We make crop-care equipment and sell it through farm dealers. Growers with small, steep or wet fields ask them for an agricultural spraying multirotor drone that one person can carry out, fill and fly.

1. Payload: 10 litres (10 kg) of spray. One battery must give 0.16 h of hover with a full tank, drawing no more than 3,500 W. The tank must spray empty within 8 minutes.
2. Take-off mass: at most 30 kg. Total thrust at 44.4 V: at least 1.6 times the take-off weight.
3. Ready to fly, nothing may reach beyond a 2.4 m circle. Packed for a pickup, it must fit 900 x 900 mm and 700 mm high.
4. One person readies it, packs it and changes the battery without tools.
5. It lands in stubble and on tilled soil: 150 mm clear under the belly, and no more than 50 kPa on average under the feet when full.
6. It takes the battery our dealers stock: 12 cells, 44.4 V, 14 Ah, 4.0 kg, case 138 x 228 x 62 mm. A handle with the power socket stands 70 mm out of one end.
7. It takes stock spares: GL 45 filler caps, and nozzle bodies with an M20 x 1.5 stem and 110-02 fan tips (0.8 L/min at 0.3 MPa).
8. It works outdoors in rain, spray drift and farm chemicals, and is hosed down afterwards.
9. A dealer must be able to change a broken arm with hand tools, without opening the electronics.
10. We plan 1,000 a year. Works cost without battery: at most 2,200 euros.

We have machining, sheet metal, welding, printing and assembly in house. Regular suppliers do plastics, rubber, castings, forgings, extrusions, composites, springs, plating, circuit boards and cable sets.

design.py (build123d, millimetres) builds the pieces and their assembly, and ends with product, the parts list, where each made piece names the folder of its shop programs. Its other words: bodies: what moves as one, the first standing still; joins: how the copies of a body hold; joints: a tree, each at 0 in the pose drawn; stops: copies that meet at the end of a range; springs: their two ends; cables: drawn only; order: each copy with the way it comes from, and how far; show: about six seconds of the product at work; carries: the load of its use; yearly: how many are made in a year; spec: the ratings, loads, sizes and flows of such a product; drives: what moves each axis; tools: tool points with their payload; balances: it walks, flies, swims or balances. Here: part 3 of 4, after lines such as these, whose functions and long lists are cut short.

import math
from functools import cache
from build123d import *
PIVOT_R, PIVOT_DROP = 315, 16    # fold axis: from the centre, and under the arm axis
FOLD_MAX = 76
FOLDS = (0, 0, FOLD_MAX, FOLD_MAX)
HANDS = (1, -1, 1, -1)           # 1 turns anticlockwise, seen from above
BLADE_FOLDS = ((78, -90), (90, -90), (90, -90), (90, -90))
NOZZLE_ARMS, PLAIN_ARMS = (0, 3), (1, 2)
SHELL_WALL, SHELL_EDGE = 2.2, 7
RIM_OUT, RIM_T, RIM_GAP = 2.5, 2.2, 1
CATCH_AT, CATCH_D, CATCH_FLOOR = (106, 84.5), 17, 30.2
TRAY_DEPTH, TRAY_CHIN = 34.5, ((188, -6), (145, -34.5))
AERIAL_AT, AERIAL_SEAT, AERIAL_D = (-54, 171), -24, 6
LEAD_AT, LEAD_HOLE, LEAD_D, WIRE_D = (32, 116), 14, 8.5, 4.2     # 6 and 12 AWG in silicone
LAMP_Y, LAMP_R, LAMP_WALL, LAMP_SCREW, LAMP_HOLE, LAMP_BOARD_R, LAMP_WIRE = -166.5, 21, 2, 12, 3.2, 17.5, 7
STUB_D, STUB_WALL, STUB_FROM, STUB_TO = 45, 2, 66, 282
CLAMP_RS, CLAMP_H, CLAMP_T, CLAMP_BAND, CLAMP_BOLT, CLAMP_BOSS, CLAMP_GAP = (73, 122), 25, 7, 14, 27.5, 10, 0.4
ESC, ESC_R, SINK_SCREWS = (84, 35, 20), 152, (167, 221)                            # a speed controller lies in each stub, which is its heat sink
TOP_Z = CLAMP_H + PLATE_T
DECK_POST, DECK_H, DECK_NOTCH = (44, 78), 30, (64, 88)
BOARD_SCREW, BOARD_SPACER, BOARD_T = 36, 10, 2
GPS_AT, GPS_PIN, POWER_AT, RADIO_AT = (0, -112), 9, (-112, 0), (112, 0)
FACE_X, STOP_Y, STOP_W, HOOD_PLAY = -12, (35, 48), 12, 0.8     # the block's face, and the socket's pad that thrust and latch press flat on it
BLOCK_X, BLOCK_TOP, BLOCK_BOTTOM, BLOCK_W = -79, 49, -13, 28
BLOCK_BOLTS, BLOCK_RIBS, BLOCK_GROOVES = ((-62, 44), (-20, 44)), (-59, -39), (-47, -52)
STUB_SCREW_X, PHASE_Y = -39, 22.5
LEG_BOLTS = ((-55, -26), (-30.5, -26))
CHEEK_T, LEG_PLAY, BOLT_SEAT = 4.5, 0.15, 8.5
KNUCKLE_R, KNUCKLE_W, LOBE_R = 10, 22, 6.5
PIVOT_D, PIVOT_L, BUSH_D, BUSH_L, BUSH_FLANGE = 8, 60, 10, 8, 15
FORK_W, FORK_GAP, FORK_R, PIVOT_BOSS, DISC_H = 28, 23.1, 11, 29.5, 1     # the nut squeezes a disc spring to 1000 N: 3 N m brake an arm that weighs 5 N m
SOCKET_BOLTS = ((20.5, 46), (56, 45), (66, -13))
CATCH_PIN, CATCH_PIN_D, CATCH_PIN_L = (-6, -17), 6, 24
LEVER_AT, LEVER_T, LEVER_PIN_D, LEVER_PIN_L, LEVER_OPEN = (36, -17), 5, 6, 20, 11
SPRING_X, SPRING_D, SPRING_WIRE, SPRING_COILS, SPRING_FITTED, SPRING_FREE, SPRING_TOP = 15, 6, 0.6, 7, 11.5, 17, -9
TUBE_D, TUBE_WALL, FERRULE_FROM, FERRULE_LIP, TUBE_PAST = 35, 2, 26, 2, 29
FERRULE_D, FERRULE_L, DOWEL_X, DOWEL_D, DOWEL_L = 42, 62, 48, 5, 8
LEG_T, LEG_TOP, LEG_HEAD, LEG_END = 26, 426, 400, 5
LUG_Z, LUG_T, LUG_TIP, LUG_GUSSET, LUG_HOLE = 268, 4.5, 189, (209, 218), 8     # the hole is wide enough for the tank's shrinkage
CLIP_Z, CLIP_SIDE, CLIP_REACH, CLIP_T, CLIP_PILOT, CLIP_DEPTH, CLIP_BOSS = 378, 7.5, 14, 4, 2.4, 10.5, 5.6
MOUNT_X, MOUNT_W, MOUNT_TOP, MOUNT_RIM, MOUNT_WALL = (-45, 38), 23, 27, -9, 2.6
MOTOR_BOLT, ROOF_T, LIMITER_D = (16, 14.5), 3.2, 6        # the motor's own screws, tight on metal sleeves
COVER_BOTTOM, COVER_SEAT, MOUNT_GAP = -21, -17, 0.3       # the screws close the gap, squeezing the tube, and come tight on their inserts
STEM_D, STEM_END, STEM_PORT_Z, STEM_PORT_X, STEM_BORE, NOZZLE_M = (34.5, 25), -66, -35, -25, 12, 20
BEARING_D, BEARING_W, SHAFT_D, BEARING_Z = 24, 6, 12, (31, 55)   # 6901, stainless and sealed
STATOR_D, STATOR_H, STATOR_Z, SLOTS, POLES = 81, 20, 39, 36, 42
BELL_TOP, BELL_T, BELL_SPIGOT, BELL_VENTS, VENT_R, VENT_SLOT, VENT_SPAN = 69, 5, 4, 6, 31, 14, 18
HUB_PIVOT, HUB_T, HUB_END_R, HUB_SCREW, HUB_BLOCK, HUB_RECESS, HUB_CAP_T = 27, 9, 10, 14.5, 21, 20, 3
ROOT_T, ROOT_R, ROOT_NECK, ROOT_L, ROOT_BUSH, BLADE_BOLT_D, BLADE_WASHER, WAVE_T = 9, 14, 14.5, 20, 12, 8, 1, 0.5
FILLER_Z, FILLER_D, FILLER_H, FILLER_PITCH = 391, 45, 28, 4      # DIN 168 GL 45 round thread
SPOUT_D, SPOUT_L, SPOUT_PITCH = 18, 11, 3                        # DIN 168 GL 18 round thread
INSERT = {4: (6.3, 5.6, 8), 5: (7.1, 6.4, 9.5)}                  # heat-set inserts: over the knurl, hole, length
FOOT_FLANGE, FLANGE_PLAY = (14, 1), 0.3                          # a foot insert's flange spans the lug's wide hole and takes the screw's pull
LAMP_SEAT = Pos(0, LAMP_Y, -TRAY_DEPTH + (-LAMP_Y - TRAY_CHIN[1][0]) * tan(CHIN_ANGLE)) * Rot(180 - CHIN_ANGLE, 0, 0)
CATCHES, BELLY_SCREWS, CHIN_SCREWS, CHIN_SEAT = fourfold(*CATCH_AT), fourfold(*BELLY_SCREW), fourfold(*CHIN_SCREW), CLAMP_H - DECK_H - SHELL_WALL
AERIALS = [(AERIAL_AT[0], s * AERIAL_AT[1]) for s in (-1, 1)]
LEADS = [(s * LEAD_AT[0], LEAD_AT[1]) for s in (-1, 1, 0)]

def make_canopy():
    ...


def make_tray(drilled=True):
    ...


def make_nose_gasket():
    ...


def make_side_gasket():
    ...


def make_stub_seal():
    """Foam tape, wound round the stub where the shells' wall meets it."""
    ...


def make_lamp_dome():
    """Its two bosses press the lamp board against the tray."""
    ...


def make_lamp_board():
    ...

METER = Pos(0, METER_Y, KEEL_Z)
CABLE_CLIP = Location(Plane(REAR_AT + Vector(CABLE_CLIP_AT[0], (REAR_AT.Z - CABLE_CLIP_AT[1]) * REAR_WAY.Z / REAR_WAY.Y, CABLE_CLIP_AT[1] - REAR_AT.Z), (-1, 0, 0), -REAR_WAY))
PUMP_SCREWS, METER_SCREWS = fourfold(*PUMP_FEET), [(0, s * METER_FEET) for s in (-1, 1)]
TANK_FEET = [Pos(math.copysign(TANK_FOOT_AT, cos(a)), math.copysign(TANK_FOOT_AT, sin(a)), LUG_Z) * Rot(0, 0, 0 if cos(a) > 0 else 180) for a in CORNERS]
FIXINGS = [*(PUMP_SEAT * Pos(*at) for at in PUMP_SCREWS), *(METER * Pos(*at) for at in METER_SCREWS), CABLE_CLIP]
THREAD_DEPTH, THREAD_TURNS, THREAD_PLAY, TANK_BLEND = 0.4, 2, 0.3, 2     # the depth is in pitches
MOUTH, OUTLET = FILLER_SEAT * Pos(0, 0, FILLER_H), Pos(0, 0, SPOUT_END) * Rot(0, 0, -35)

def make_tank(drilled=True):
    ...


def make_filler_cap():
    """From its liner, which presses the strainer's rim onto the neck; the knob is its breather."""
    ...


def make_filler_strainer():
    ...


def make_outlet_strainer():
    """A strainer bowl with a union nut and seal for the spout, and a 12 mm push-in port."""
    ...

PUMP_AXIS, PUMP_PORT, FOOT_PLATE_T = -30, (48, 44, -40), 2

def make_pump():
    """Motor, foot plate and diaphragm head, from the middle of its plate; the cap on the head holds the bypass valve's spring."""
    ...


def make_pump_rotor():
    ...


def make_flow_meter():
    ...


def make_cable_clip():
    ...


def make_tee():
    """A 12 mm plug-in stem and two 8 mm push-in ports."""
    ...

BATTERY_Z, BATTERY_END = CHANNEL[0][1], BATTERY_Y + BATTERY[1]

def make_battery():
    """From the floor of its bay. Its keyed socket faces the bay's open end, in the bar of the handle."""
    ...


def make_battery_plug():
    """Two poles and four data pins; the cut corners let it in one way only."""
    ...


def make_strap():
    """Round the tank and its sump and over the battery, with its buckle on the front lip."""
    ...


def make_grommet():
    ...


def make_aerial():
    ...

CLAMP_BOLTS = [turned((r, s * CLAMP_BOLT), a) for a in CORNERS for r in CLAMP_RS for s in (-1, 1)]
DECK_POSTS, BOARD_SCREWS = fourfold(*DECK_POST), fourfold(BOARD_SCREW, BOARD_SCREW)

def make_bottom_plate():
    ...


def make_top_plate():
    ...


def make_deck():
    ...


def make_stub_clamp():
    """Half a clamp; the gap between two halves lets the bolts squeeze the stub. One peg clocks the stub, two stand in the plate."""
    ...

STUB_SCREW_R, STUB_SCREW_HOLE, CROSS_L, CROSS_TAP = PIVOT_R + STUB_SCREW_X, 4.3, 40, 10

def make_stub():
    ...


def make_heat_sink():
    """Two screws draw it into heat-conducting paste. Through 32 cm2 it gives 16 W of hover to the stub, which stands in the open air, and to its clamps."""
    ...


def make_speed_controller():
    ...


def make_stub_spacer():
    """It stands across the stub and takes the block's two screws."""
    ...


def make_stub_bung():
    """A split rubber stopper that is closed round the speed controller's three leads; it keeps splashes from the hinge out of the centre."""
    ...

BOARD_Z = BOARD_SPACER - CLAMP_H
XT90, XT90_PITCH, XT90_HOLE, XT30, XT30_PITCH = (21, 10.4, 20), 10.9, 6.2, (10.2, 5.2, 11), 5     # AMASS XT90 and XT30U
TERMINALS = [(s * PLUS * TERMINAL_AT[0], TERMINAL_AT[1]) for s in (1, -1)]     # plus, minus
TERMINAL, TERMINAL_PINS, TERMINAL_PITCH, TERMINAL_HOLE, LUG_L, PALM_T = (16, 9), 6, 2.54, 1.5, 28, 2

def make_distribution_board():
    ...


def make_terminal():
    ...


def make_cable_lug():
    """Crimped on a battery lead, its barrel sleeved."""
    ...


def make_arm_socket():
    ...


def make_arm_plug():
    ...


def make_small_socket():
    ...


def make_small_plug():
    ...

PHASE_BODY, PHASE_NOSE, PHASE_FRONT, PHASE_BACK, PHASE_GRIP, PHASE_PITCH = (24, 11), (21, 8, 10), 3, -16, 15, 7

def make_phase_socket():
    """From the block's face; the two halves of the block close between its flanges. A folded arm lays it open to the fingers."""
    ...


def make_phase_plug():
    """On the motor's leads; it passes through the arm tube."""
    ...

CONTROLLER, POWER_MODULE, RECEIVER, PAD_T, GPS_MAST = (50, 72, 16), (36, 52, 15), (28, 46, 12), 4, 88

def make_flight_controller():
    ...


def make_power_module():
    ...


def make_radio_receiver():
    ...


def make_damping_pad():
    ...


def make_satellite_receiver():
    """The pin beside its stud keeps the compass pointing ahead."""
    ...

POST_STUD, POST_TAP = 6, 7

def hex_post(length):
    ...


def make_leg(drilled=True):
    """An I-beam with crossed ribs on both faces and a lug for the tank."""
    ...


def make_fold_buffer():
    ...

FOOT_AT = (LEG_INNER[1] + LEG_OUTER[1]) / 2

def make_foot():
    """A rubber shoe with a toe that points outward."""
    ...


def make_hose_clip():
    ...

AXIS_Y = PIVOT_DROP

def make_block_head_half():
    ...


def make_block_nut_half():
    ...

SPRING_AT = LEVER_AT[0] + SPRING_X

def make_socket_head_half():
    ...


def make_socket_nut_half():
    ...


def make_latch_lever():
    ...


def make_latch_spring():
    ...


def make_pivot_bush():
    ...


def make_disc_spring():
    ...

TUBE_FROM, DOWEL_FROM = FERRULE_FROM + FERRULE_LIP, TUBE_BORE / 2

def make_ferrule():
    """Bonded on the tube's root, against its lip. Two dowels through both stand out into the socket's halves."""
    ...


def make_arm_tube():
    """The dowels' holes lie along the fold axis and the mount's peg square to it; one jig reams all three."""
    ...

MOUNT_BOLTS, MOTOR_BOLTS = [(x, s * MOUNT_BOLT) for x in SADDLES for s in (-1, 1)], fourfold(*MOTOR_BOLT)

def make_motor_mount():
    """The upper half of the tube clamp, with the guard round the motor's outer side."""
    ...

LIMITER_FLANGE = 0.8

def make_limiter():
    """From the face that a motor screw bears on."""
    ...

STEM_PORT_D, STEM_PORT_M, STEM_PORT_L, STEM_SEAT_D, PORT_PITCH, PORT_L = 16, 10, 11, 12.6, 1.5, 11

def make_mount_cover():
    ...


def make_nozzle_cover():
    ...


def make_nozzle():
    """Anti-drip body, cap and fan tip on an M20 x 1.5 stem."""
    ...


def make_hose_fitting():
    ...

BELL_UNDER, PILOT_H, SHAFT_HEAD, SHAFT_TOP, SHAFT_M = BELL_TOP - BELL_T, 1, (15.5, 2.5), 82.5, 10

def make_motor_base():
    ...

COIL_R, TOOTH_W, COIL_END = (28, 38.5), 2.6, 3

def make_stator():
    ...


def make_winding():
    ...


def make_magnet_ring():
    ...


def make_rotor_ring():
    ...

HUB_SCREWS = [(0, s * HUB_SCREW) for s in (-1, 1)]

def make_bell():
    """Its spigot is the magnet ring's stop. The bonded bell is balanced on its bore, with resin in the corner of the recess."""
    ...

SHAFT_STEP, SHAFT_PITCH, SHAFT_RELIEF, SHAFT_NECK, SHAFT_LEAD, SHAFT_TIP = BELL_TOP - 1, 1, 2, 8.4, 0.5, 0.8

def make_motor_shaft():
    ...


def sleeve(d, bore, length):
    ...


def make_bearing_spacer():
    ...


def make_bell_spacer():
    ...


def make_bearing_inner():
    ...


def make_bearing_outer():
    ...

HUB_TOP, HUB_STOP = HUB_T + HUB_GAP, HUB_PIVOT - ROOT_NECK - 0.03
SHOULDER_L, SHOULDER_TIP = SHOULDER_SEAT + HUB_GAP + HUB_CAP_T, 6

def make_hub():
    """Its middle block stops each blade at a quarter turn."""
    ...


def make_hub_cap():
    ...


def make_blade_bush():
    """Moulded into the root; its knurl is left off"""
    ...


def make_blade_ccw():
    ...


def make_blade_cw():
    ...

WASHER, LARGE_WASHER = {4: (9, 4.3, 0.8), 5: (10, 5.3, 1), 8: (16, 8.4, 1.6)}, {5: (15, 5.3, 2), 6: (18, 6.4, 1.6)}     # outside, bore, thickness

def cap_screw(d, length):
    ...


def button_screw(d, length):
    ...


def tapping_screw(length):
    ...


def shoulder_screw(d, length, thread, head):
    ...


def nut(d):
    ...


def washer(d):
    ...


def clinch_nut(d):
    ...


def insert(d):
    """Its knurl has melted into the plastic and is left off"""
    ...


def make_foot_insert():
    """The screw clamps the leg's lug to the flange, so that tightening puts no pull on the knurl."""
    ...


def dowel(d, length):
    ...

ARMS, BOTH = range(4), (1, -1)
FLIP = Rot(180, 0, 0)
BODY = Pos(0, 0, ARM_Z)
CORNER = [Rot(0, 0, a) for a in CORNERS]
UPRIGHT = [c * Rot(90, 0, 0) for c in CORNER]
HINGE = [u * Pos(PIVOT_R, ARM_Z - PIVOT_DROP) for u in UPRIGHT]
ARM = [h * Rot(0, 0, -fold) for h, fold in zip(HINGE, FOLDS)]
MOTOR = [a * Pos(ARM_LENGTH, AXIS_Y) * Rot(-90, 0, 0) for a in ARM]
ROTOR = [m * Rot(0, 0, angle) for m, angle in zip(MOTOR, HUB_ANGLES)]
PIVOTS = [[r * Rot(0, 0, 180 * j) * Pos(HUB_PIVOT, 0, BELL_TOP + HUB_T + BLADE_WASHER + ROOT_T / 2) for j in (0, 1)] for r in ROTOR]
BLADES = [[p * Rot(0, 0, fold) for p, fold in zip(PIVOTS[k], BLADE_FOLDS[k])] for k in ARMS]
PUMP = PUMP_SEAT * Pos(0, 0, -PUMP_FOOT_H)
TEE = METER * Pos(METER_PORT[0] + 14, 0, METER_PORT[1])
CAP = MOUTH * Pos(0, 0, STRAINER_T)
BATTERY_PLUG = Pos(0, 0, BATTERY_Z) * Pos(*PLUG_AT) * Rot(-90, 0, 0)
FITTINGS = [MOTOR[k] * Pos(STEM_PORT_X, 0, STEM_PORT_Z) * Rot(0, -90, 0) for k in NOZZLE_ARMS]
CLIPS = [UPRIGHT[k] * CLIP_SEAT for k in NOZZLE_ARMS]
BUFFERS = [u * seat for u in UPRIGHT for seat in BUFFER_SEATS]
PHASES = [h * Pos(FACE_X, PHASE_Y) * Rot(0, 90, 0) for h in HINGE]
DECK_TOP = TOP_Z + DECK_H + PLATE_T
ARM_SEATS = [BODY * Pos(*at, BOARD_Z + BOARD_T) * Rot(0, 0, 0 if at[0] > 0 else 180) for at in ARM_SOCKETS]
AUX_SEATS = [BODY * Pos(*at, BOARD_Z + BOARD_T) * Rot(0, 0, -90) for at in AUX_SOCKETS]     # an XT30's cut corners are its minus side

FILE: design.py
LUGS = [BODY * Pos(x, y, BOARD_Z + BOARD_T + TERMINAL[1]) * Rot(0, 0, math.degrees(math.atan2(LEAD_AT[1] - y, math.copysign(LEAD_AT[0], x) - x))) for x, y in TERMINALS]
GPS_NUT = BODY * Pos(*GPS_AT, CLAMP_H) * FLIP


def across(place, at, z):
    """A place on the side z of a hinge, looking outward."""
    return place * Pos(*at, z) * (FLIP if z < 0 else Location())


def at_each(places, piece):
    return [place * piece for place in places]


if __name__ == "__main__":
    assembly = Compound(children=[
        BODY * Pos(0, 0, -TOP_Z) * make_bottom_plate(),  # Bottom plate-1
        BODY * Pos(0, 0, CLAMP_H) * make_top_plate(),  # Top plate-1
        *at_each([BODY * c * Pos(r, 0) * side for c in CORNER for side in (FLIP, Location()) for r in CLAMP_RS], make_stub_clamp()),  # Stub clamp
        *at_each([BODY * Pos(*at, -TOP_Z) * FLIP for at in CLAMP_BOLTS], cap_screw(4, 65)),  # Clamp bolt
        *at_each([BODY * Pos(*at, TOP_Z) for at in CLAMP_BOLTS], washer(4)),  # Clamp washer
        *at_each([BODY * Pos(*at, TOP_Z + WASHER[4][2]) for at in CLAMP_BOLTS], nut(4)),  # Clamp nut
        *at_each([BODY * c for c in CORNER], make_stub()),  # Stub
        *at_each([BODY * c for c in CORNER], make_heat_sink()),  # Heat sink
        *at_each([BODY * c for c in CORNER], make_speed_controller()),  # Speed controller
        *at_each([BODY * c * Pos(r, 0, -STUB_D / 2) * FLIP for c in CORNER for r in SINK_SCREWS], button_screw(3, 10)),  # Sink screw
        *at_each([BODY * c * Pos(STUB_FROM, 0) * Rot(0, 90, 0) for c in CORNER], make_stub_bung()),  # Stub bung
        *at_each([BODY * c * Rot(180 * k, 0, 0) for k, c in enumerate(CORNER)], make_stub_seal()),  # Stub seal
        *at_each([*(BODY * Pos(*at, CLAMP_H) * FLIP for at in DECK_POSTS), *(BODY * Pos(*at, TOP_Z) for at in CHIN_SCREWS)], clinch_nut(3)),  # Top plate nut
        *at_each([*(BODY * Pos(*at, -TOP_Z) * FLIP for at in BOARD_SCREWS), *(BODY * Pos(*at, -CLAMP_H) for at in BELLY_SCREWS)], clinch_nut(3)),  # Bottom plate nut
        *at_each([BODY * Pos(*at, CLAMP_H) * FLIP for at in CATCHES], clinch_nut(4)),  # Canopy nut
        *at_each([BODY * Pos(*at, -CLAMP_H) for at in BOARD_SCREWS], hex_post(BOARD_SPACER)),  # Board post
        BODY * Pos(0, 0, BOARD_Z) * make_distribution_board(),  # Distribution board-1
        *at_each([BODY * Pos(*at, BOARD_Z + BOARD_T) for at in BOARD_SCREWS], button_screw(3, 6)),  # Board screw
        *at_each([BODY * Pos(*at, BOARD_Z + BOARD_T) for at in TERMINALS], make_terminal()),  # Terminal
        *at_each(LUGS, make_cable_lug()),  # Cable lug
        *at_each([lug * Pos(0, 0, PALM_T) for lug in LUGS], button_screw(6, 8)),  # Terminal screw
        *at_each(ARM_SEATS, make_arm_socket()),  # Arm socket
        *at_each([seat * Pos(0, 0, XT90[2] / 2) for seat in ARM_SEATS], make_arm_plug()),  # Arm plug
        *at_each(AUX_SEATS, make_small_socket()),  # Small socket
        *at_each([seat * Pos(0, 0, XT30[2] / 2) for seat in AUX_SEATS], make_small_plug()),  # Small plug
        *at_each([BODY * Pos(*at, TOP_Z) for at in DECK_POSTS], hex_post(DECK_H)),  # Deck post
        BODY * Pos(0, 0, TOP_Z + DECK_H) * make_deck(),  # Deck-1
        *at_each([BODY * Pos(*at, DECK_TOP) for at in DECK_POSTS], button_screw(3, 8)),  # Deck screw
        BODY * Pos(0, 0, DECK_TOP) * make_damping_pad(),  # Damping pad-1
        BODY * Pos(0, 0, DECK_TOP + PAD_T) * make_flight_controller(),  # Flight controller-1
        BODY * Pos(*POWER_AT, TOP_Z) * make_power_module(),  # Power module-1
        BODY * Pos(*RADIO_AT, TOP_Z) * make_radio_receiver(),  # Radio receiver-1
        BODY * Pos(*GPS_AT, TOP_Z) * make_satellite_receiver(),  # Satellite receiver-1
        GPS_NUT * washer(4),  # Mast washer-1
        GPS_NUT * Pos(0, 0, WASHER[4][2]) * nut(4),  # Mast nut-1
        *at_each([BODY * Pos(*at, CLAMP_H) * FLIP for at in CHIN_SCREWS], hex_post(DECK_H)),  # Chin post
        BODY * make_tray(),  # Tray-1
        *at_each([BODY * Pos(*at, -TRAY_DEPTH) * FLIP for at in BELLY_SCREWS], button_screw(3, 12)),  # Belly screw
        *at_each([BODY * Pos(*at, CHIN_SEAT) * FLIP for at in CHIN_SCREWS], button_screw(3, 8)),  # Chin screw
        *at_each([BODY * Pos(*at, -TRAY_DEPTH) for at in LEADS], make_grommet()),  # Grommet
        *at_each([BODY * Pos(*at, AERIAL_SEAT) for at in AERIALS], make_aerial()),  # Aerial
        BODY * LAMP_SEAT * make_lamp_board(),  # Lamp board-1
        BODY * LAMP_SEAT * make_lamp_dome(),  # Lamp dome-1
        *at_each([BODY * LAMP_SEAT * Pos(s * LAMP_SCREW, 0, -SHELL_WALL) * FLIP for s in BOTH], tapping_screw(9.5)),  # Lamp screw
        *at_each([BODY * Pos(0, 0, -RIM_GAP) * Rot(0, 0, a) for a in (0, 180)], make_nose_gasket()),  # Nose gasket
        *at_each([BODY * Pos(0, 0, -RIM_GAP) * Rot(0, 0, a) for a in (0, 180)], make_side_gasket()),  # Side gasket
        BODY * make_canopy(),  # Canopy-1
        *at_each([BODY * Pos(*at, CATCH_FLOOR) for at in CATCHES], washer(4)),  # Canopy washer
        *at_each([BODY * Pos(*at, CATCH_FLOOR + WASHER[4][2]) for at in CATCHES], cap_screw(4, 10)),  # Canopy screw

        *at_each(UPRIGHT, make_leg()),  # Leg
        *at_each([c * Pos(FOOT_AT, 0) for c in CORNER], make_foot()),  # Foot
        *at_each(BUFFERS, make_fold_buffer()),  # Fold buffer
        *at_each(CLIPS, make_hose_clip()),  # Hose clip
        *at_each([c * Pos(0, 0, CLIP_T) for c in CLIPS], tapping_screw(13)),  # Clip screw
        *at_each(HINGE, make_block_head_half()),  # Block head half
        *at_each(HINGE, make_block_nut_half()),  # Block nut half
        *at_each([across(h, at, s * BOLT_SEAT) for h in HINGE for s in BOTH for at in BLOCK_BOLTS], washer(4)),  # Block washer
        *at_each([across(h, at, BOLT_SEAT + WASHER[4][2]) for h in HINGE for at in BLOCK_BOLTS], cap_screw(4, 25)),  # Block bolt
        *at_each([across(h, at, -BOLT_SEAT - WASHER[4][2]) for h in HINGE for at in BLOCK_BOLTS], nut(4)),  # Block nut
        *at_each([across(h, at, s * (LEG_T / 2 + CHEEK_T)) for h in HINGE for s in BOTH for at in LEG_BOLTS], washer(5)),  # Leg washer
        *at_each([across(h, at, LEG_T / 2 + CHEEK_T + WASHER[5][2]) for h in HINGE for at in LEG_BOLTS], cap_screw(5, 45)),  # Leg bolt
        *at_each([across(h, at, -LEG_T / 2 - CHEEK_T - WASHER[5][2]) for h in HINGE for at in LEG_BOLTS], nut(5)),  # Leg nut
        *at_each([across(h, (STUB_SCREW_X, AXIS_Y), s * BLOCK_W) for h in HINGE for s in BOTH], button_screw(4, 16)),  # Stub screw
        *at_each([BODY * c * Pos(STUB_SCREW_R, 0) for c in CORNER], make_stub_spacer()),  # Stub spacer
        *at_each([h * Pos(*CATCH_PIN, -CATCH_PIN_L / 2) for h in HINGE], dowel(CATCH_PIN_D, CATCH_PIN_L)),  # Catch pin
        *at_each([across(h, (0, 0), s * KNUCKLE_W) for h in HINGE for s in BOTH], make_pivot_bush()),  # Pivot bush
        *at_each(PHASES, make_phase_socket()),  # Phase socket
        *at_each(PHASES, make_phase_plug()),  # Phase plug

        *at_each(ARM, make_socket_head_half()),  # Socket head half
        *at_each(ARM, make_socket_nut_half()),  # Socket nut half
        *at_each([across(a, at, s * BOLT_SEAT) for a in ARM for s in BOTH for at in SOCKET_BOLTS], washer(4)),  # Socket washer
        *at_each([across(a, at, BOLT_SEAT + WASHER[4][2]) for a in ARM for at in SOCKET_BOLTS], cap_screw(4, 25)),  # Socket bolt
        *at_each([across(a, at, -BOLT_SEAT - WASHER[4][2]) for a in ARM for at in SOCKET_BOLTS], nut(4)),  # Socket nut
        *at_each([a * Pos(0, 0, PIVOT_BOSS) for a in ARM], washer(8)),  # Pivot head washer
        *at_each([a * Pos(0, 0, PIVOT_BOSS + WASHER[8][2]) for a in ARM], make_disc_spring()),  # Disc spring
        *at_each([a * Pos(0, 0, PIVOT_BOSS + WASHER[8][2] + DISC_H) for a in ARM], shoulder_screw(PIVOT_D, PIVOT_L, 11, 5.5)),  # Pivot bolt
        *at_each([across(a, (0, 0), -PIVOT_BOSS) for a in ARM], sleeve(*LARGE_WASHER[6])),  # Pivot nut washer
        *at_each([across(a, (0, 0), -PIVOT_BOSS - LARGE_WASHER[6][2]) for a in ARM], nut(6)),  # Pivot nut
        *at_each([a * Pos(*LEVER_AT) for a in ARM], make_latch_lever()),  # Latch lever
        *at_each([a * Pos(*LEVER_AT, -LEVER_PIN_L / 2) for a in ARM], dowel(LEVER_PIN_D, LEVER_PIN_L)),  # Lever pin
        *at_each([a * Pos(SPRING_AT, SPRING_TOP) * Rot(90, 0, 0) for a in ARM], make_latch_spring()),  # Latch spring
        *at_each([a * Pos(FERRULE_FROM, AXIS_Y) * Rot(0, 90, 0) for a in ARM], make_ferrule()),  # Ferrule
        *at_each([a * Pos(TUBE_FROM, AXIS_Y) for a in ARM], make_arm_tube()),  # Arm tube
        *at_each([across(a, (DOWEL_X, AXIS_Y), s * DOWEL_FROM) for a in ARM for s in BOTH], dowel(DOWEL_D, DOWEL_L)),  # Ferrule dowel
        *at_each(MOTOR, make_motor_mount()),  # Motor mount
        *at_each([m * Pos(*at, MOUNT_RIM) for m in MOTOR for at in MOUNT_BOLTS], insert(4)),  # Mount insert
        *at_each([m * Pos(*at, MOUNT_TOP - ROOF_T - LIMITER_FLANGE) for m in MOTOR for at in MOTOR_BOLTS], make_limiter()),  # Limiter
        *at_each([m * Pos(*at, MOUNT_TOP - ROOF_T - LIMITER_FLANGE) * FLIP for m in MOTOR for at in MOTOR_BOLTS], cap_screw(4, 10)),  # Motor screw
        *at_each([MOTOR[k] for k in PLAIN_ARMS], make_mount_cover()),  # Mount cover
        *at_each([MOTOR[k] for k in NOZZLE_ARMS], make_nozzle_cover()),  # Nozzle cover
        *at_each([MOTOR[k] * Pos(0, 0, STEM_END) for k in NOZZLE_ARMS], make_nozzle()),  # Nozzle
        *at_each(FITTINGS, make_hose_fitting()),  # Hose fitting
        *at_each([m * Pos(*at, COVER_SEAT) * FLIP for m in MOTOR for at in MOUNT_BOLTS], washer(4)),  # Mount washer
        *at_each([m * Pos(*at, COVER_SEAT - WASHER[4][2]) * FLIP for m in MOTOR for at in MOUNT_BOLTS], cap_screw(4, 16)),  # Mount screw
        *at_each(MOTOR, make_motor_base()),  # Motor base
        *at_each(MOTOR, make_stator()),  # Stator
        *at_each(MOTOR, make_winding()),  # Stator winding
        *at_each([m * Pos(0, 0, z) for m in MOTOR for z in BEARING_Z], make_bearing_outer()),  # Bearing outer ring

        *at_each([r * Pos(0, 0, z) for r in ROTOR for z in BEARING_Z], make_bearing_inner()),  # Bearing inner ring
        *at_each(ROTOR, make_motor_shaft()),  # Motor shaft
        *at_each([r * Pos(0, 0, BEARING_Z[0] + BEARING_W) for r in ROTOR], make_bearing_spacer()),  # Bearing spacer
        *at_each([r * Pos(0, 0, BEARING_Z[1] + BEARING_W) for r in ROTOR], make_bell_spacer()),  # Bell spacer
        *at_each(ROTOR, make_bell()),  # Bell
        *at_each(ROTOR, make_rotor_ring()),  # Rotor ring
        *at_each(ROTOR, make_magnet_ring()),  # Magnet ring
        *at_each([r * Pos(0, 0, BELL_TOP + PILOT_H) for r in ROTOR], nut(SHAFT_M)),  # Shaft nut
        *at_each([r * Pos(0, 0, BELL_TOP) for r in ROTOR], make_hub()),  # Hub
        *at_each([r * Pos(0, 0, BELL_TOP + HUB_TOP) for r in ROTOR], make_hub_cap()),  # Hub cap
        *at_each([r * Pos(*at, BELL_TOP + HUB_TOP + HUB_CAP_T) for r in ROTOR for at in HUB_SCREWS], washer(4)),  # Hub washer
        *at_each([r * Pos(*at, BELL_TOP + HUB_TOP + HUB_CAP_T + WASHER[4][2]) for r in ROTOR for at in HUB_SCREWS], cap_screw(4, 30)),  # Hub screw
        *at_each([p * Pos(0, 0, ROOT_T / 2 + WAVE_T + HUB_CAP_T) for pair in PIVOTS for p in pair], shoulder_screw(BLADE_BOLT_D, SHOULDER_L, SHOULDER_TIP, 4)),  # Blade bolt
        *at_each([p * Pos(0, 0, -ROOT_T / 2 - BLADE_WASHER) for pair in PIVOTS for p in pair], sleeve(20, 8.2, BLADE_WASHER)),  # Blade washer
        *at_each([p * Pos(0, 0, ROOT_T / 2) for pair in PIVOTS for p in pair], sleeve(16, 8.4, WAVE_T)),  # Blade wave washer
        *at_each([b for k in ARMS if HANDS[k] > 0 for b in BLADES[k]], make_blade_ccw()),  # Blade CCW
        *at_each([b for k in ARMS if HANDS[k] < 0 for b in BLADES[k]], make_blade_cw()),  # Blade CW
        *at_each([b for pair in BLADES for b in pair], make_blade_bush()),  # Blade bush

        make_tank(),  # Tank-1
        *at_each(TANK_FEET, make_foot_insert()),  # Foot insert
        *at_each([f * Pos(0, 0, -LUG_T) * FLIP for f in TANK_FEET], sleeve(*LARGE_WASHER[5])),  # Tank washer
        *at_each([f * Pos(0, 0, -LUG_T - LARGE_WASHER[5][2]) * FLIP for f in TANK_FEET], cap_screw(5, 14)),  # Tank screw
        *at_each(FIXINGS, insert(4)),  # Tank insert

        *at_each([PUMP * Pos(*at, -FOOT_PLATE_T) * FLIP for at in PUMP_SCREWS], button_screw(4, 25)),  # Pump screw
        *at_each([METER * Pos(*at, -FOOT_PLATE_T) * FLIP for at in METER_SCREWS], button_screw(4, 10)),  # Meter screw
        CABLE_CLIP * make_cable_clip(),  # Cable clip-1
        CABLE_CLIP * Pos(0, 0, -FOOT_PLATE_T) * FLIP * button_screw(4, 10),  # Cable clip screw-1
        OUTLET * make_outlet_strainer(),  # Outlet strainer-1
        PUMP * make_pump(),  # Pump-1
        PUMP * make_pump_rotor(),  # Pump rotor-1
        METER * make_flow_meter(),  # Flow meter-1
        TEE * make_tee(),  # Tee-1
        MOUTH * make_filler_strainer(),  # Filler strainer-1
        CAP * make_filler_cap(),  # Filler cap-1
        Pos(0, 0, BATTERY_Z) * make_battery(),  # Battery-1
        BATTERY_PLUG * make_battery_plug(),  # Battery plug-1
        make_strap(),  # Strap-1
    ])

# ======== Product
def copies(name, k, each=1):
    """The copies of a piece on arm k."""
    return [f"{name}-{k * each + j + 1}" for j in range(each)]


def one(name, k):
    return f"{name}-{k + 1}"


def every(name, count):
    return copies(name, 0, count)


def point(place, *at):
    return [round(v, 3) for v in (place * Pos(*at)).position]


def way(place, *vector):
    return [round(b - a, 5) for a, b in zip(place.position, (place * Pos(*vector)).position)]


def made(name, material, finish, **words):
    return {name: {"folder": name.lower().replace(" ", "_"), "material": material, "finish": finish, **words}}


def bought(name, what, finish=None, **words):
    return {name: {"bought": what, **({"finish": finish} if finish else {}), **words}}


def thread(male, d, pitch, start, end):
    return {"male": male, "d": d, "pitch": pitch, "from": list(start), "to": list(end)}


def blade_copy(k, j):
    return f"Blade {'CCW' if HANDS[k] > 0 else 'CW'}-{k // 2 * 2 + j + 1}"


def cover_copy(k):
    return one("Nozzle cover", NOZZLE_ARMS.index(k)) if k in NOZZLE_ARMS else one("Mount cover", PLAIN_ARMS.index(k))


def nozzle_copies(k):
    return [one(name, NOZZLE_ARMS.index(k)) for name in ("Nozzle", "Hose fitting") if k in NOZZLE_ARMS]


WHITE, PALE, BLACK, BLACK_METAL, TANK_WHITE = "#f2f3f1 plastic", "#d5d7d4 plastic", "#161618 plastic", "#1a1a1c paint", "#e3e9ee plastic"
NYLON, ALUMINIUM, STAINLESS = "PA6-GF30", "aluminium 6061-T6", "stainless steel 303"
CARBON = "phenolic laminate"
BLADE_NYLON = NYLON
STATOR = "wound stator 8120, 36 slots, brushless sensorless motor 100 KV 44.4 V 2500 W"
DOWEL = "hardened stainless dowel pin ISO 8734 C1 {} x {}"
INSERT_WORDS = {d: {"what": f"knurled brass heat-set insert M{d} x {length}, {knurl} over the knurl", "finish": "brass", "material": "brass C360",
                    "threads": [thread(False, d, pitch, (0, 0, 0), (0, 0, length))]} for (d, (knurl, _, length)), pitch in zip(INSERT.items(), (0.7, 0.8))}
FOOT_INSERT_WORDS = {**INSERT_WORDS[5], "what": INSERT_WORDS[5]["what"] + ", with a flange {} x {}".format(*FOOT_FLANGE)}
POST_WORDS = {length: {"what": f"hexagon spacer M3 x {length}, male and female", "finish": "aluminium", "material": ALUMINIUM,
                       "threads": [thread(True, 3, 0.5, (0, 0, 0), (0, 0, -POST_STUD)), thread(False, 3, 0.5, (0, 0, length), (0, 0, length - POST_TAP))]} for length in (BOARD_SPACER, DECK_H)}
WAVE_SPRING = "wave spring washer 8.4 x 16, 1.4 high free, 120 N at 0.5"
PUMP_UNIT = "brushless diaphragm pump with its controller, sensorless motor 48 V 60 W, 5 L/min, 0.35 MPa, bypass relief valve 0.4 MPa, IP67"

PIECES = {
    **made("Canopy", "ASA", WHITE), **made("Tray", "ASA", WHITE), **made("Lamp dome", "PC", WHITE),
    **made("Nose gasket", "foam", PALE), **made("Side gasket", "foam", PALE), **made("Fold buffer", "rubber EPDM", "black rubber"), **made("Damping pad", "foam", "dark grey foam"),
    **made("Bottom plate", CARBON, BLACK), **made("Top plate", CARBON, BLACK), **made("Deck", CARBON, BLACK),
    **made("Stub clamp", "aluminium A380", "aluminium"), **made("Stub", ALUMINIUM, "aluminium"), **made("Heat sink", "aluminium 6063-T6", "aluminium"),
    **made("Distribution board", "FR4", "black plastic"), **made("Lamp board", "FR4", "white plastic"),
    **made("Leg", NYLON, BLACK), **made("Foot", "rubber EPDM", "black rubber"), **made("Hose clip", "PA6", "#d9442e plastic"),
    **made("Block head half", NYLON, BLACK), **made("Block nut half", NYLON, BLACK), **made("Socket head half", NYLON, BLACK), **made("Socket nut half", NYLON, BLACK),
    **made("Latch lever", "stainless steel 420", "blackened steel"), **made("Latch spring", "stainless steel 304", "stainless steel"),
    **made("Ferrule", ALUMINIUM, "aluminium"), **made("Arm tube", CARBON, "#26292b plastic"),
    **made("Motor mount", NYLON, WHITE), **made("Mount cover", NYLON, WHITE),
    **made("Nozzle cover", NYLON, WHITE),
    **made("Motor base", ALUMINIUM, BLACK_METAL), **made("Bell", ALUMINIUM, BLACK_METAL), **made("Rotor ring", "mild steel S235", BLACK_METAL),
    **made("Motor shaft", STAINLESS, "stainless steel", threads=[thread(True, SHAFT_M, SHAFT_PITCH, (0, 0, SHAFT_TOP), (0, 0, SHAFT_STEP + SHAFT_RELIEF))]),
    **made("Bearing spacer", STAINLESS, "stainless steel"), **made("Bell spacer", STAINLESS, "stainless steel"),
    **made("Hub", ALUMINIUM, BLACK_METAL), **made("Hub cap", ALUMINIUM, BLACK_METAL), **made("Blade CCW", BLADE_NYLON, BLACK), **made("Blade CW", BLADE_NYLON, BLACK),
    **made("Tank", "HDPE", TANK_WHITE),

    # Screws, nuts and washers are of A2 stainless, blackened where they show; their catalogue names give no grade
    **bought("Clamp bolt", "ISO4762 M4x65"), **bought("Clamp washer", "ISO7089 M4"), **bought("Clamp nut", "ISO10511 M4"),
    **bought("Top plate nut", "CLINCH M3"), **bought("Bottom plate nut", "CLINCH M3"), **bought("Canopy nut", "CLINCH M4"), **bought("Mast washer", "ISO7089 M4"), **bought("Mast nut", "ISO10511 M4"),
    **bought("Board screw", "ISO7380 M3x6"), **bought("Deck screw", "ISO7380 M3x8"), **bought("Belly screw", "ISO7380 M3x12"), **bought("Chin screw", "ISO7380 M3x8", "blackened steel"),
    **bought("Canopy screw", "ISO4762 M4x10", "blackened steel"), **bought("Canopy washer", "ISO7089 M4"), **bought("Sink screw", "ISO7380 M3x10"), **bought("Terminal screw", "ISO7380 M6x8"),
    **bought("Lamp screw", "TAPPING 2.9x9.5"), **bought("Clip screw", "TAPPING 2.9x13"),
    **bought("Block bolt", "ISO4762 M4x25", "blackened steel"), **bought("Block nut", "ISO10511 M4"), **bought("Leg bolt", "ISO4762 M5x45", "blackened steel"), **bought("Leg nut", "ISO7040 M5", "blackened steel"),
    **bought("Leg washer", "ISO7089 M5", "blackened steel"), **bought("Stub screw", "ISO7380 M4x16"),
    **bought("Stub spacer", "hexagon spacer M4 x 40, female at both ends", "aluminium", material=ALUMINIUM, threads=[thread(False, 4, 0.7, (0, s * CROSS_L / 2, 0), (0, s * (CROSS_L / 2 - CROSS_TAP), 0)) for s in BOTH]),
    **{name: {"bought": DOWEL.format(*size), "finish": "stainless steel", "material": "stainless steel 420"}
       for name, size in (("Catch pin", (CATCH_PIN_D, CATCH_PIN_L)), ("Lever pin", (LEVER_PIN_D, LEVER_PIN_L)), ("Ferrule dowel", (DOWEL_D, DOWEL_L)))},
    **bought("Block washer", "ISO7089 M4", "blackened steel"), **bought("Socket washer", "ISO7089 M4", "blackened steel"),
    **bought("Socket bolt", "ISO4762 M4x25", "blackened steel"), **bought("Socket nut", "ISO10511 M4", "blackened steel"),
    **bought("Pivot head washer", "ISO7089 M8"), **bought("Pivot nut", "ISO7040 M6"), **bought("Pivot nut washer", "large washer ISO 7093 M6", "stainless steel", material="stainless steel 304"),
    **bought("Disc spring", "disc spring washer DIN 2093 A 16, 1.25 high free, 1000 N at 1", "stainless steel", material="stainless spring steel 301"), **bought("Blade wave washer", WAVE_SPRING, "stainless steel", material="stainless spring steel 301"),
    **bought("Mount screw", "ISO4762 M4x16"), **bought("Mount washer", "ISO7089 M4"), **bought("Motor screw", "ISO4762 M4x10"), **bought("Shaft nut", "ISO10511 M10x1"),
    **bought("Hub screw", "ISO4762 M4x30", "blackened steel"), **bought("Hub washer", "ISO7089 M4", "blackened steel"),
    **bought("Limiter", "knurled flanged compression limiter for M4, 6 x 4", "brass", material="brass C360"), **bought("Blade bush", "knurled mould-in bush 8 x 12 x 9", "brass", material="brass C360"),
    **bought("Bearing outer ring", "BEARING 6901"), **bought("Bearing inner ring", "BEARING 6901"),
    **bought("Foot insert", **FOOT_INSERT_WORDS), **bought("Tank insert", **INSERT_WORDS[4]), **bought("Mount insert", **INSERT_WORDS[4]),
    **bought("Tank screw", "ISO4762 M5x14", "blackened steel"), **bought("Tank washer", "thick washer DIN 7349 M5", "blackened steel", material="stainless steel 304"),
    **bought("Pump screw", "ISO7380 M4x25"), **bought("Meter screw", "ISO7380 M4x10"), **bought("Cable clip screw", "ISO7380 M4x10"), **bought("Cable clip", "nylon P-clip 7 mm", BLACK, material="PA6"),
    **bought("Pivot bolt", "shoulder screw ISO 7379 8 x 60, M6", "stainless steel", material="stainless steel 304", threads=[thread(True, 6, 1, (0, 0, -PIVOT_L), (0, 0, -PIVOT_L - 11))]),
    **bought("Blade bolt", "low-head shoulder screw 8 x 16, M6, with locking patch", "blackened steel", material="stainless steel 420", threads=[thread(True, 6, 1, (0, 0, -SHOULDER_L), (0, 0, -SHOULDER_L - SHOULDER_TIP))]),
    **bought("Deck post", **POST_WORDS[DECK_H]), **bought("Chin post", **POST_WORDS[DECK_H]), **bought("Board post", **POST_WORDS[BOARD_SPACER]),
    **bought("Pivot bush", "flanged plain bush 8 x 10 x 8", "grey plastic", material="acetal (POM)"), **bought("Blade washer", "PTFE thrust washer 8 x 20 x 1", "white plastic", material="PTFE"),
    **bought("Stator", STATOR, "steel", material="electrical steel M270-35A", grams=300), **bought("Stator winding", STATOR, "copper", material="copper", grams=140),
    **bought("Magnet ring", "rotor magnet ring N45SH, 42 poles, 88 x 82 x 20", "nickel", material="steel", grams=105),
    **bought("Speed controller", "potted ESC motor driver 12S 52.2 V 80 A, 100 A peak, with telemetry and an aluminium base", "dark grey plastic", material=ALUMINIUM, grams=105),
    **bought("Flight controller", "spraying flight controller with IMU and barometer, 5 V 5 W", "dark grey paint", material=ALUMINIUM, grams=90),
    **bought("Power module", "power module, 60 V to 5 V 5 A", BLACK, material="ABS", grams=45), **bought("Radio receiver", "2.4 GHz radio receiver, 5 V 0.5 W", BLACK, material="ABS", grams=20),
    **bought("Satellite receiver", "GNSS receiver with compass on its mast, 5 V 0.5 W", BLACK, material="ABS", grams=45, threads=[thread(True, 4, 0.7, (0, 0, 0), (0, 0, -10))]),
    **bought("Aerial", "2.4 GHz whip antenna", BLACK, material="TPU", grams=4), **bought("Grommet", "split cable grommet 8.5 x 14", "black rubber", material="rubber EPDM"),
    **bought("Stub bung", "split three-way cable bung for a 41 mm bore", "black rubber", material="rubber EPDM"), **bought("Stub seal", "self-adhesive closed-cell EPDM foam tape 6 x 3", PALE, material="foam"),
    **bought("Arm socket", "XT90-F connector socket 90 A", "#e8b414 plastic", material="PA6", grams=7), **bought("Arm plug", "XT90-M connector plug 90 A", "#e8b414 plastic", material="PA6", grams=7),
    **bought("Phase socket", "keyed three-pole sealed panel connector socket 90 A", BLACK, material="PA6", grams=9), **bought("Phase plug", "keyed three-pole sealed connector plug 90 A", BLACK, material="PA6", grams=9),
    **bought("Terminal", "board power terminal M6, 36 pins, 300 A", "tin", material="brass C360", threads=[thread(False, 6, 1, (0, 0, TERMINAL[1]), (0, 0, 1))]),
    **bought("Cable lug", "crimp ring terminal lug 16 mm2, M6", "tin", material="copper", grams=7),
    **bought("Small socket", "XT30U-F connector socket 30 A", "#e8b414 plastic", material="PA6", grams=1), **bought("Small plug", "XT30U-M connector plug 30 A", "#e8b414 plastic", material="PA6", grams=1),
    **bought("Battery", "smart lithium polymer battery 12S 44.4 V 14 Ah 25 C in a hard case, with protection, fuse, thermistor and CAN gauge", "dark grey plastic", material="PC", grams=4000),
    **bought("Battery plug", "keyed two-pole anti-spark connector plug 300 A with four data pins", BLACK, material="PA6", grams=60),
    **bought("Strap", "webbing strap 25 mm with cam buckle", "black fabric", material="fabric", grams=45, flexible=True),
    **bought("Pump", PUMP_UNIT, BLACK, material="PA6-GF30", grams=310), **bought("Pump rotor", PUMP_UNIT, "steel", material="steel", grams=80),
    **bought("Flow meter", "pulse flow meter 0.2 to 6 L/min, 5 V", "white plastic", material="acetal (POM)", grams=45), **bought("Tee", "push-in tee fitting, 12 mm stem, two 8 mm ports", "light grey plastic", material="acetal (POM)"),
    **bought("Outlet strainer", "elbow strainer, 50 mesh, GL 18 nut with seal to 12 mm hose", "#8f9189 plastic", material="PP"),
    **bought("Filler strainer", "filler basket strainer 34 x 55", "white plastic", material="PP"), **bought("Filler cap", "vented screw cap GL 45 with FKM seal", BLACK, material="PP"),
    **bought("Nozzle", "fan nozzle 110-02 with anti-drip valve, cap and seal, M20 x 1.5", BLACK, material="acetal (POM)", threads=[thread(True, NOZZLE_M, PORT_PITCH, (0, 0, 0), (0, 0, 8))]),
    **bought("Hose fitting", "push-in fitting M10 x 1 with seal for 8 mm hose", "stainless steel", material="stainless steel 316", threads=[thread(True, STEM_PORT_M, 1, (0, 0, 0), (0, 0, -7))]),
}

ON_ARM = {"Socket head half": 1, "Socket nut half": 1, "Socket bolt": 3, "Socket nut": 3, "Socket washer": 6, "Pivot bolt": 1, "Pivot head washer": 1, "Disc spring": 1, "Pivot nut washer": 1, "Pivot nut": 1,
          "Lever pin": 1, "Latch spring": 1, "Ferrule": 1, "Ferrule dowel": 2, "Arm tube": 1, "Motor mount": 1, "Mount insert": 4, "Mount screw": 4, "Mount washer": 4, "Limiter": 4, "Motor screw": 4,
          "Motor base": 1, "Stator": 1, "Stator winding": 1, "Bearing outer ring": 2}
ON_ROTOR = {"Bearing inner ring": 2, "Motor shaft": 1, "Bearing spacer": 1, "Bell spacer": 1, "Bell": 1, "Rotor ring": 1, "Magnet ring": 1, "Shaft nut": 1, "Hub": 1, "Hub cap": 1,
            "Hub screw": 2, "Hub washer": 2, "Blade bolt": 2, "Blade washer": 2, "Blade wave washer": 2}
BODIES, JOINTS, STOPS, SPRINGS, DRIVES = {"frame": [], "pump rotor": ["Pump rotor-1"], "filler cap": ["Filler cap-1"], "strainer": ["Outlet strainer-1"]}, [], [], [], []
JOINS = [
    *([c, "Top plate-1", "press"] for c in (*every("Top plate nut", 8), *every("Canopy nut", 4))),
    *([c, "Bottom plate-1", "press"] for c in every("Bottom plate nut", 8)),     # knurled broaching shanks; each screw pulls its nut's shoulder onto the plate
    *([c, "Distribution board-1", "solder"] for c in (*every("Arm socket", 4), *every("Small socket", 2), *every("Terminal", 2))),
    *([a, b, "press"] for kind, n in (("Arm", 4), ("Small", 2), ("Phase", 4)) for a, b in zip(every(f"{kind} plug", n), every(f"{kind} socket", n))),     # held by their sprung contacts
    ["Battery plug-1", "Battery-1", "press"],     # held by its sprung contacts
    ["Damping pad-1", "Deck-1", "glue"], ["Flight controller-1", "Damping pad-1", "glue"], ["Power module-1", "Top plate-1", "glue"], ["Radio receiver-1", "Top plate-1", "glue"],     # adhesive tape
    *([c, "Tray-1", "glue"] for c in (*every("Nose gasket", 2), *every("Side gasket", 2), *every("Aerial", 2))), *([c, "Tray-1", "snap"] for c in every("Grommet", 3)),
    *([one(name, k), one("Stub", k), how] for k in ARMS for name, how in (("Stub bung", "press"), ("Stub seal", "glue"))),
    *([one("Speed controller", k), one("Heat sink", k), "glue"] for k in ARMS),     # with heat-conducting adhesive
    *([c, "Tank-1", "press"] for c in (*every("Foot insert", 4), *every("Tank insert", 7))),     # knurled and melted in
    ["Tee-1", "Flow meter-1", "press"],     # held by the port's collet and sealed by its O-ring
    ["Strap-1", "Tank-1", "tie"], ["Battery-1", "Tank-1", "rests"],     # the buckled strap pulls the battery down into its bay
]
for k in ARMS:
    arm, latch, rotor, fold = (f"{name} {k + 1}" for name in ("arm", "latch", "rotor", "fold"))
    socket, block, lever = one("Socket head half", k), one("Block head half", k), one("Latch lever", k)
    BODIES[arm] = [*(c for name, each in ON_ARM.items() for c in copies(name, k, each)), cover_copy(k), *nozzle_copies(k)]
    BODIES[latch] = [lever]
    BODIES[rotor] = [c for name, each in ON_ROTOR.items() for c in copies(name, k, each)]
    spread = {"after": {fold: -FOLDS[k]}} if FOLDS[k] else {}
    JOINTS += [
        {"name": fold, "type": "hinge", "on": "frame", "moves": arm, "at": point(HINGE[k], 0, 0, 0), "axis": way(HINGE[k], 0, 0, -1), "range": [-FOLDS[k], FOLD_MAX - FOLDS[k]],
         "after": {latch: LEVER_OPEN}, "holds_by": [lever, one("Catch pin", k)]},     # the latch wedges it spread; folded, its weight and the pivot's friction keep it on the buffers
        {"name": latch, "type": "hinge", "on": arm, "moves": latch, "at": point(ARM[k], *LEVER_AT, 0), "axis": way(ARM[k], 0, 0, 1), "range": [0, LEVER_OPEN]},
        {"name": rotor, "type": "hinge", "on": arm, "moves": rotor, "at": point(MOTOR[k], 0, 0, STATOR_Z), "axis": way(MOTOR[k], 0, 0, HANDS[k]), **spread}]
    STOPS += [{"joint": fold, "at": -FOLDS[k], "between": [socket, block]}, {"joint": fold, "at": FOLD_MAX - FOLDS[k], "between": [socket, copies("Fold buffer", k, 2)[0]]}]
    STOPS += [{"joint": latch, "at": 0, "between": [lever, one("Catch pin", k)]}, {"joint": latch, "at": LEVER_OPEN, "between": [lever, socket]}]
    SPRINGS += [{"copy": one("Latch spring", k), "from": [arm, point(ARM[k], SPRING_AT, SPRING_TOP, 0)], "to": [latch, point(ARM[k], SPRING_AT, SPRING_TOP - SPRING_FITTED, 0)]}]
    DRIVES += [{"joint": rotor, "by": [one("Stator", k), one("Magnet ring", k)], "rated": 3, "peak": 6, "speed": 4440 * 6}]
    for j, angle in enumerate(BLADE_FOLDS[k]):
        name = f"blade {k + 1}{'ab'[j]}"
        BODIES[name] = [blade_copy(k, j), copies("Blade bush", k, 2)[j]]
        JOINS += [[*BODIES[name], "overmould"]]
        JOINTS += [{"name": name, "type": "hinge", "on": rotor, "moves": name, "at": point(PIVOTS[k][j], 0, 0, 0), "axis": way(PIVOTS[k][j], 0, 0, 1), "range": [-90 - angle, 90 - angle],
                    "holds_by": [copies("Blade wave washer", k, 2)[j], blade_copy(k, j)], **spread}]
        STOPS += [{"joint": name, "at": s * 90 - angle, "between": [blade_copy(k, j), one("Hub", k)]} for s in BOTH]
    JOINS += [
        *([c, half, "press"] for c, half in zip(copies("Pivot bush", k, 2), (block, one("Block nut half", k)))),     # a push fit, drawn as fitted; the fork keeps their flanges in
        [one("Foot", k), one("Leg", k), "glue"], *([c, one("Leg", k), "glue"] for c in copies("Fold buffer", k, 2)),
        *([c, one("Arm tube", k), "glue"] for c in (one("Ferrule", k), *copies("Ferrule dowel", k, 2))),
        *([c, one("Motor mount", k), "press"] for c in (*copies("Mount insert", k, 4), *copies("Limiter", k, 4))),     # knurled and melted in
        [one("Stator", k), one("Motor base", k), "glue"], [one("Magnet ring", k), one("Rotor ring", k), "glue"], [one("Rotor ring", k), one("Bell", k), "glue"],
        *([c, one("Motor base", k), "glue"] for c in copies("Bearing outer ring", k, 2))]
JOINTS += [{"name": "pump", "type": "hinge", "on": "frame", "moves": "pump rotor", "at": point(PUMP, -35, 0, PUMP_AXIS), "axis": way(PUMP, 1, 0, 0)}]
JOINTS += [{"name": name, "type": "screw", "on": "frame", "moves": name, "at": point(place, 0, 0, 0), "axis": way(place, 0, 0, 1), "pitch": pitch, "range": [0, 360 * (THREAD_TURNS + 1.5)], "comes_out": True}
           for name, place, pitch in (("filler cap", CAP, FILLER_PITCH), ("strainer", OUTLET * FLIP, SPOUT_PITCH))]     # both come off by hand, to fill and to clean
DRIVES += [{"joint": "pump", "by": ["Pump-1", "Pump rotor-1"], "rated": 0.19, "peak": 0.3, "speed": 3000 * 6}]


def put(names, place=Location(), vector=(0, 0, 1), travel=60):
    return {"put": [names] if isinstance(names, str) else list(names), "from": way(place, *vector), "travel": travel}


def group(name, first, *steps):
    return {"group": name, "steps": [{"put": [first]}, *steps]}


def singly(names, places, vector=(0, 0, 1), travel=30):
    return [put(name, place, vector, travel) for name, place in zip(names, places)]


UP, DOWN, OUT, IN, WORLD = (0, 0, 1), (0, 0, -1), (1, 0, 0), (-1, 0, 0), Location()


def bolted(kind, k, place, count):
    """Washers, bolts and nuts through two halves."""
    washers = copies(f"{kind} washer", k, 2 * count)
    return [put(washers[:count], place, UP, 25), put(copies(f"{kind} bolt", k, count), place, UP, 55), put(washers[count:], place, DOWN, 25), put(copies(f"{kind} nut", k, count), place, DOWN, 25)]


def stub_group(k):
    """The speed controller comes with its plugs on; the split bung is closed round its leads behind them."""
    c = CORNER[k]
    return group(f"stub {k + 1}", one("Stub", k), group(f"driver {k + 1}", one("Heat sink", k), put(one("Speed controller", k), travel=15)), put(f"@driver {k + 1}", c, OUT, 140),
                 put(copies("Sink screw", k, 2), c, DOWN, 15), put(one("Stub bung", k), c, IN, 10), {"put": [one("Stub seal", k)], "in_place": "wound"})


def block_steps(k):
    h, (near_bush, far_bush), (near_screw, far_screw) = HINGE[k], copies("Pivot bush", k, 2), copies("Stub screw", k, 2)
    return [put(one("Stub spacer", k), h, OUT, 20), put(one("Block nut half", k), h, DOWN, 40), put(far_screw, h, DOWN, 20), put([one("Catch pin", k), one("Phase socket", k)], h, UP, 50),
            put(one("Block head half", k), h, UP, 40), put(near_screw, h, UP, 20), *bolted("Block", k, h, 2), put(near_bush, h, UP, 15), put(far_bush, h, DOWN, 15)]


def leg_steps(k):
    """One leg at a time slides into its block and onto the tank's foot."""
    clip = [step for n, arm in enumerate(NOZZLE_ARMS) if arm == k for step in singly([one("Hose clip", n), one("Clip screw", n)], [CLIPS[n]] * 2)]
    return [group(f"leg {k + 1}", one("Leg", k), put(one("Foot", k), WORLD, DOWN, 15), *singly(copies("Fold buffer", k, 2), BUFFERS[2 * k:], travel=10), *clip),
            put(f"@leg {k + 1}", WORLD, DOWN, 40), put(one("Tank washer", k), WORLD, DOWN, 10), put(one("Tank screw", k), WORLD, DOWN, 20)]


def arm_steps(k):
    """The motor's leads are drawn through the tube before the mount closes, and plugged in before the arm is hung."""
    a, m, h = ARM[k], MOTOR[k], HINGE[k]
    lower, upper = zip(copies("Bearing outer ring", k, 2), copies("Bearing inner ring", k, 2))
    near_dowel, far_dowel = copies("Ferrule dowel", k, 2)
    return [
        group(f"bell {k + 1}", one("Bell", k), put(one("Rotor ring", k), m, DOWN, 15), put(one("Magnet ring", k), m, DOWN, 30)),
        group(f"motor {k + 1}", one("Motor base", k), put(lower, m, DOWN, 15), put([one("Stator", k), one("Stator winding", k)], m, UP, 30), put(one("Motor shaft", k), m, DOWN, 55),
              put(one("Bearing spacer", k), m, UP, 45), put(upper, m, UP, 25), put(one("Bell spacer", k), m, UP, 20), put(f"@bell {k + 1}", m, UP, 45), put(one("Shaft nut", k), m, UP, 10)),
        group(f"mount {k + 1}", one("Motor mount", k), put(copies("Mount insert", k, 4), m, DOWN, 15), put(copies("Limiter", k, 4), m, DOWN, 40), put(f"@motor {k + 1}", m, UP, 20),
              put(copies("Motor screw", k, 4), m, DOWN, 45)),
        group(f"arm {k + 1}", one("Arm tube", k), put(one("Ferrule", k), a, IN, 70), put(near_dowel, a, UP, 12), put(far_dowel, a, DOWN, 12), put(one("Socket nut half", k), a, DOWN, 30),
              put(one("Lever pin", k), a, UP, 30), put(one("Latch lever", k), a, UP, 30), put(one("Latch spring", k), a, UP, 30), put(one("Socket head half", k), a, UP, 30), *bolted("Socket", k, a, 3),
              put(f"@mount {k + 1}", m, UP, 40), put(cover_copy(k), m, DOWN, 20), put(copies("Mount washer", k, 4), m, DOWN, 10), put(copies("Mount screw", k, 4), m, DOWN, 25),
              *(put(name, m, vector, 15) for name, vector in zip(nozzle_copies(k), (DOWN, IN)))),
        put(one("Phase plug", k), h, OUT, 20), put(f"@arm {k + 1}", a, OUT, 70), put(one("Pivot head washer", k), h, UP, 10), put(one("Disc spring", k), h, UP, 10),
        put(one("Pivot bolt", k), h, UP, 80), put(one("Pivot nut washer", k), h, DOWN, 20), put(one("Pivot nut", k), h, DOWN, 20)]


def propeller_steps(k):
    """Hub screws, like all machine screws without a locking nut or patch, go in with a thread lock that plastics bear."""
    blades = [group(f"blade {k + 1}{'ab'[j]}", copies("Blade bush", k, 2)[j], put(blade_copy(k, j), MOTOR[k], UP, 15)) for j in (0, 1)]     # each is moulded round its bush
    return [*blades, *(put(names, MOTOR[k], UP, 40) for names in (one("Hub", k), copies("Blade washer", k, 2), [f"@{b['group']}" for b in blades], copies("Blade wave washer", k, 2),
                                                                  one("Hub cap", k), copies("Hub washer", k, 2), copies("Hub screw", k, 2), copies("Blade bolt", k, 2)))]


def screwed_on(name, place, pitch):
    return {**put(name, place, UP, 4.5 * pitch), "lead": pitch, "at": point(place, 0, 0, 0)}


# The centre is built on a fixture with a rest under each stub's outer end; it is turned on its back for tank and legs.
# The leads of battery, pump and meter go up through the tray's bare holes, lugs and small plugs first; the split grommets are then closed round them.
ORDER = [
    {"put": ["Bottom plate-1"]}, put(every("Bottom plate nut", 8)[:4], WORLD, DOWN, 10), put(every("Bottom plate nut", 8)[4:], travel=10), put(every("Board post", 4), travel=15),
    *(stub_group(k) for k in ARMS),
    group("top plate", "Top plate-1", put([*every("Top plate nut", 4), *every("Canopy nut", 4)], WORLD, DOWN, 10), put(every("Top plate nut", 8)[4:], travel=10), put(every("Chin post", 4), WORLD, DOWN, 15),
          put("Satellite receiver-1", travel=15), put("Mast washer-1", WORLD, DOWN, 15), put("Mast nut-1", WORLD, DOWN, 15)),
    put([c for k in ARMS for c in copies("Stub clamp", k, 4)[:2]]), put([f"@stub {k + 1}" for k in ARMS]), put([c for k in ARMS for c in copies("Stub clamp", k, 4)[2:]]), put("@top plate"),
    put(every("Clamp bolt", 16), WORLD, DOWN, 70), put(every("Clamp washer", 16), travel=12), put(every("Clamp nut", 16), travel=12),
    group("board", "Distribution board-1", put([*every("Arm socket", 4), *every("Small socket", 2), *every("Terminal", 2)], travel=20)),
    put("@board"), put(every("Board screw", 4), travel=20),
    group("tray", "Tray-1", put(every("Aerial", 2), WORLD, DOWN, 15), put("Lamp board-1", LAMP_SEAT, UP, 20), put("Lamp dome-1", LAMP_SEAT, UP, 20),
          put(every("Lamp screw", 2), LAMP_SEAT, DOWN, 30), put([*every("Nose gasket", 2), *every("Side gasket", 2)], travel=10)),
    put("@tray", WORLD, DOWN), put([*every("Belly screw", 4), *every("Chin screw", 4)], WORLD, DOWN, 25),
    *(step for k in ARMS for step in block_steps(k)),
    group("tank", "Tank-1", put(every("Foot insert", 4), WORLD, DOWN, 15), *singly(every("Tank insert", 7), FIXINGS, DOWN, 15), screwed_on("Outlet strainer-1", OUTLET * FLIP, SPOUT_PITCH),
          put(["Pump-1", "Pump rotor-1"], PUMP, DOWN, 20), put(every("Pump screw", 4), PUMP, DOWN, 90), put("Flow meter-1", WORLD, DOWN, 20), put(every("Meter screw", 2), WORLD, DOWN, 40),
          put("Tee-1", WORLD, OUT, 20), put("Cable clip-1", CABLE_CLIP, DOWN, 15), put("Cable clip screw-1", CABLE_CLIP, DOWN, 20), *leg_steps(0)),
    put("@tank", WORLD, DOWN, 100), *bolted("Leg", 0, HINGE[0], 2),
    *(step for k in ARMS[1:] for step in (*leg_steps(k), *bolted("Leg", k, HINGE[k], 2))),
    *(step for k in ARMS for step in arm_steps(k)),
    put(every("Cable lug", 2), travel=15), put(every("Terminal screw", 2), travel=15), put(every("Grommet", 3), WORLD, DOWN, 10),
    put([*every("Arm plug", 4), *every("Small plug", 2)]), put(every("Deck post", 4), travel=15), put("Deck-1"), put(every("Deck screw", 4), travel=15), put("Damping pad-1"), put("Flight controller-1"),
    put(["Power module-1", "Radio receiver-1"]), put("Canopy-1", travel=170), put(every("Canopy washer", 4), travel=90), put(every("Canopy screw", 4), travel=90),
    put("Filler strainer-1", MOUTH, UP, 65), screwed_on("Filler cap-1", CAP, FILLER_PITCH),
    *(step for k in ARMS for step in propeller_steps(k)),
    put("Battery-1", WORLD, (0, 1, 0), 340), put("Battery plug-1", BATTERY_PLUG, UP, 20), {"put": ["Strap-1"], "in_place": "threaded"},
]


def via(body, place, at, vector):
    return [body, point(place, *at), way(place, *Vector(vector).normalized())]


def fixed(place, *points):
    return [via("frame", place, at, vector) for at, vector in points]


def cable(d, finish, *through):
    return {"d": d, "finish": finish, "through": [p for part in through for p in part]}


def into_stub(k, rise, side):
    """Through its own way in the bung to the speed controller."""
    return fixed(BODY * CORNER[k], *(((r, side, rise), OUT) for r in (STUB_FROM - 2, STUB_FROM + 6, ESC_R)))


def phase_leads(k, n):
    """From the speed controller to its socket; from the plug over the pivot, along the tube and up to the winding. The waves in a spread arm's tube are the fold's slack."""
    arm, side, wave = f"arm {k + 1}", n * (WIRE_D + 0.2), 0 if FOLDS[k] else 11
    tube = [(TUBE_FROM + 4, 2), *((TUBE_FROM + 46 + 42 * j, wave * (-1) ** (j + 1)) for j in range(7))]
    loop = (((TUBE_PAST, -side, -2), OUT), ((MOUNT_X[1] + 2, -side, -2), OUT), ((53, -side, 11), UP), ((47, -side, 23), (-1, 0, 1.2)), ((37, -side, STATOR_Z - COIL_END), (-0.5, 0, 1)))
    fast = fixed(HINGE[k], ((ESC_R + ESC[0] - PIVOT_R, AXIS_Y + 3, n * PHASE_PITCH), OUT), *(((x, PHASE_Y, n * PHASE_PITCH), OUT) for x in (STUB_SCREW_X - 6, FACE_X + PHASE_BACK)))
    return [cable(WIRE_D, "black rubber", fast),
            cable(WIRE_D, "black rubber", fixed(HINGE[k], ((FACE_X + PHASE_FRONT + PHASE_GRIP, PHASE_Y, n * PHASE_PITCH), OUT)),
                  [via(arm, ARM[k], (x, AXIS_Y + y, side), OUT) for x, y in tube], [via(arm, MOTOR[k], *p) for p in loop])]
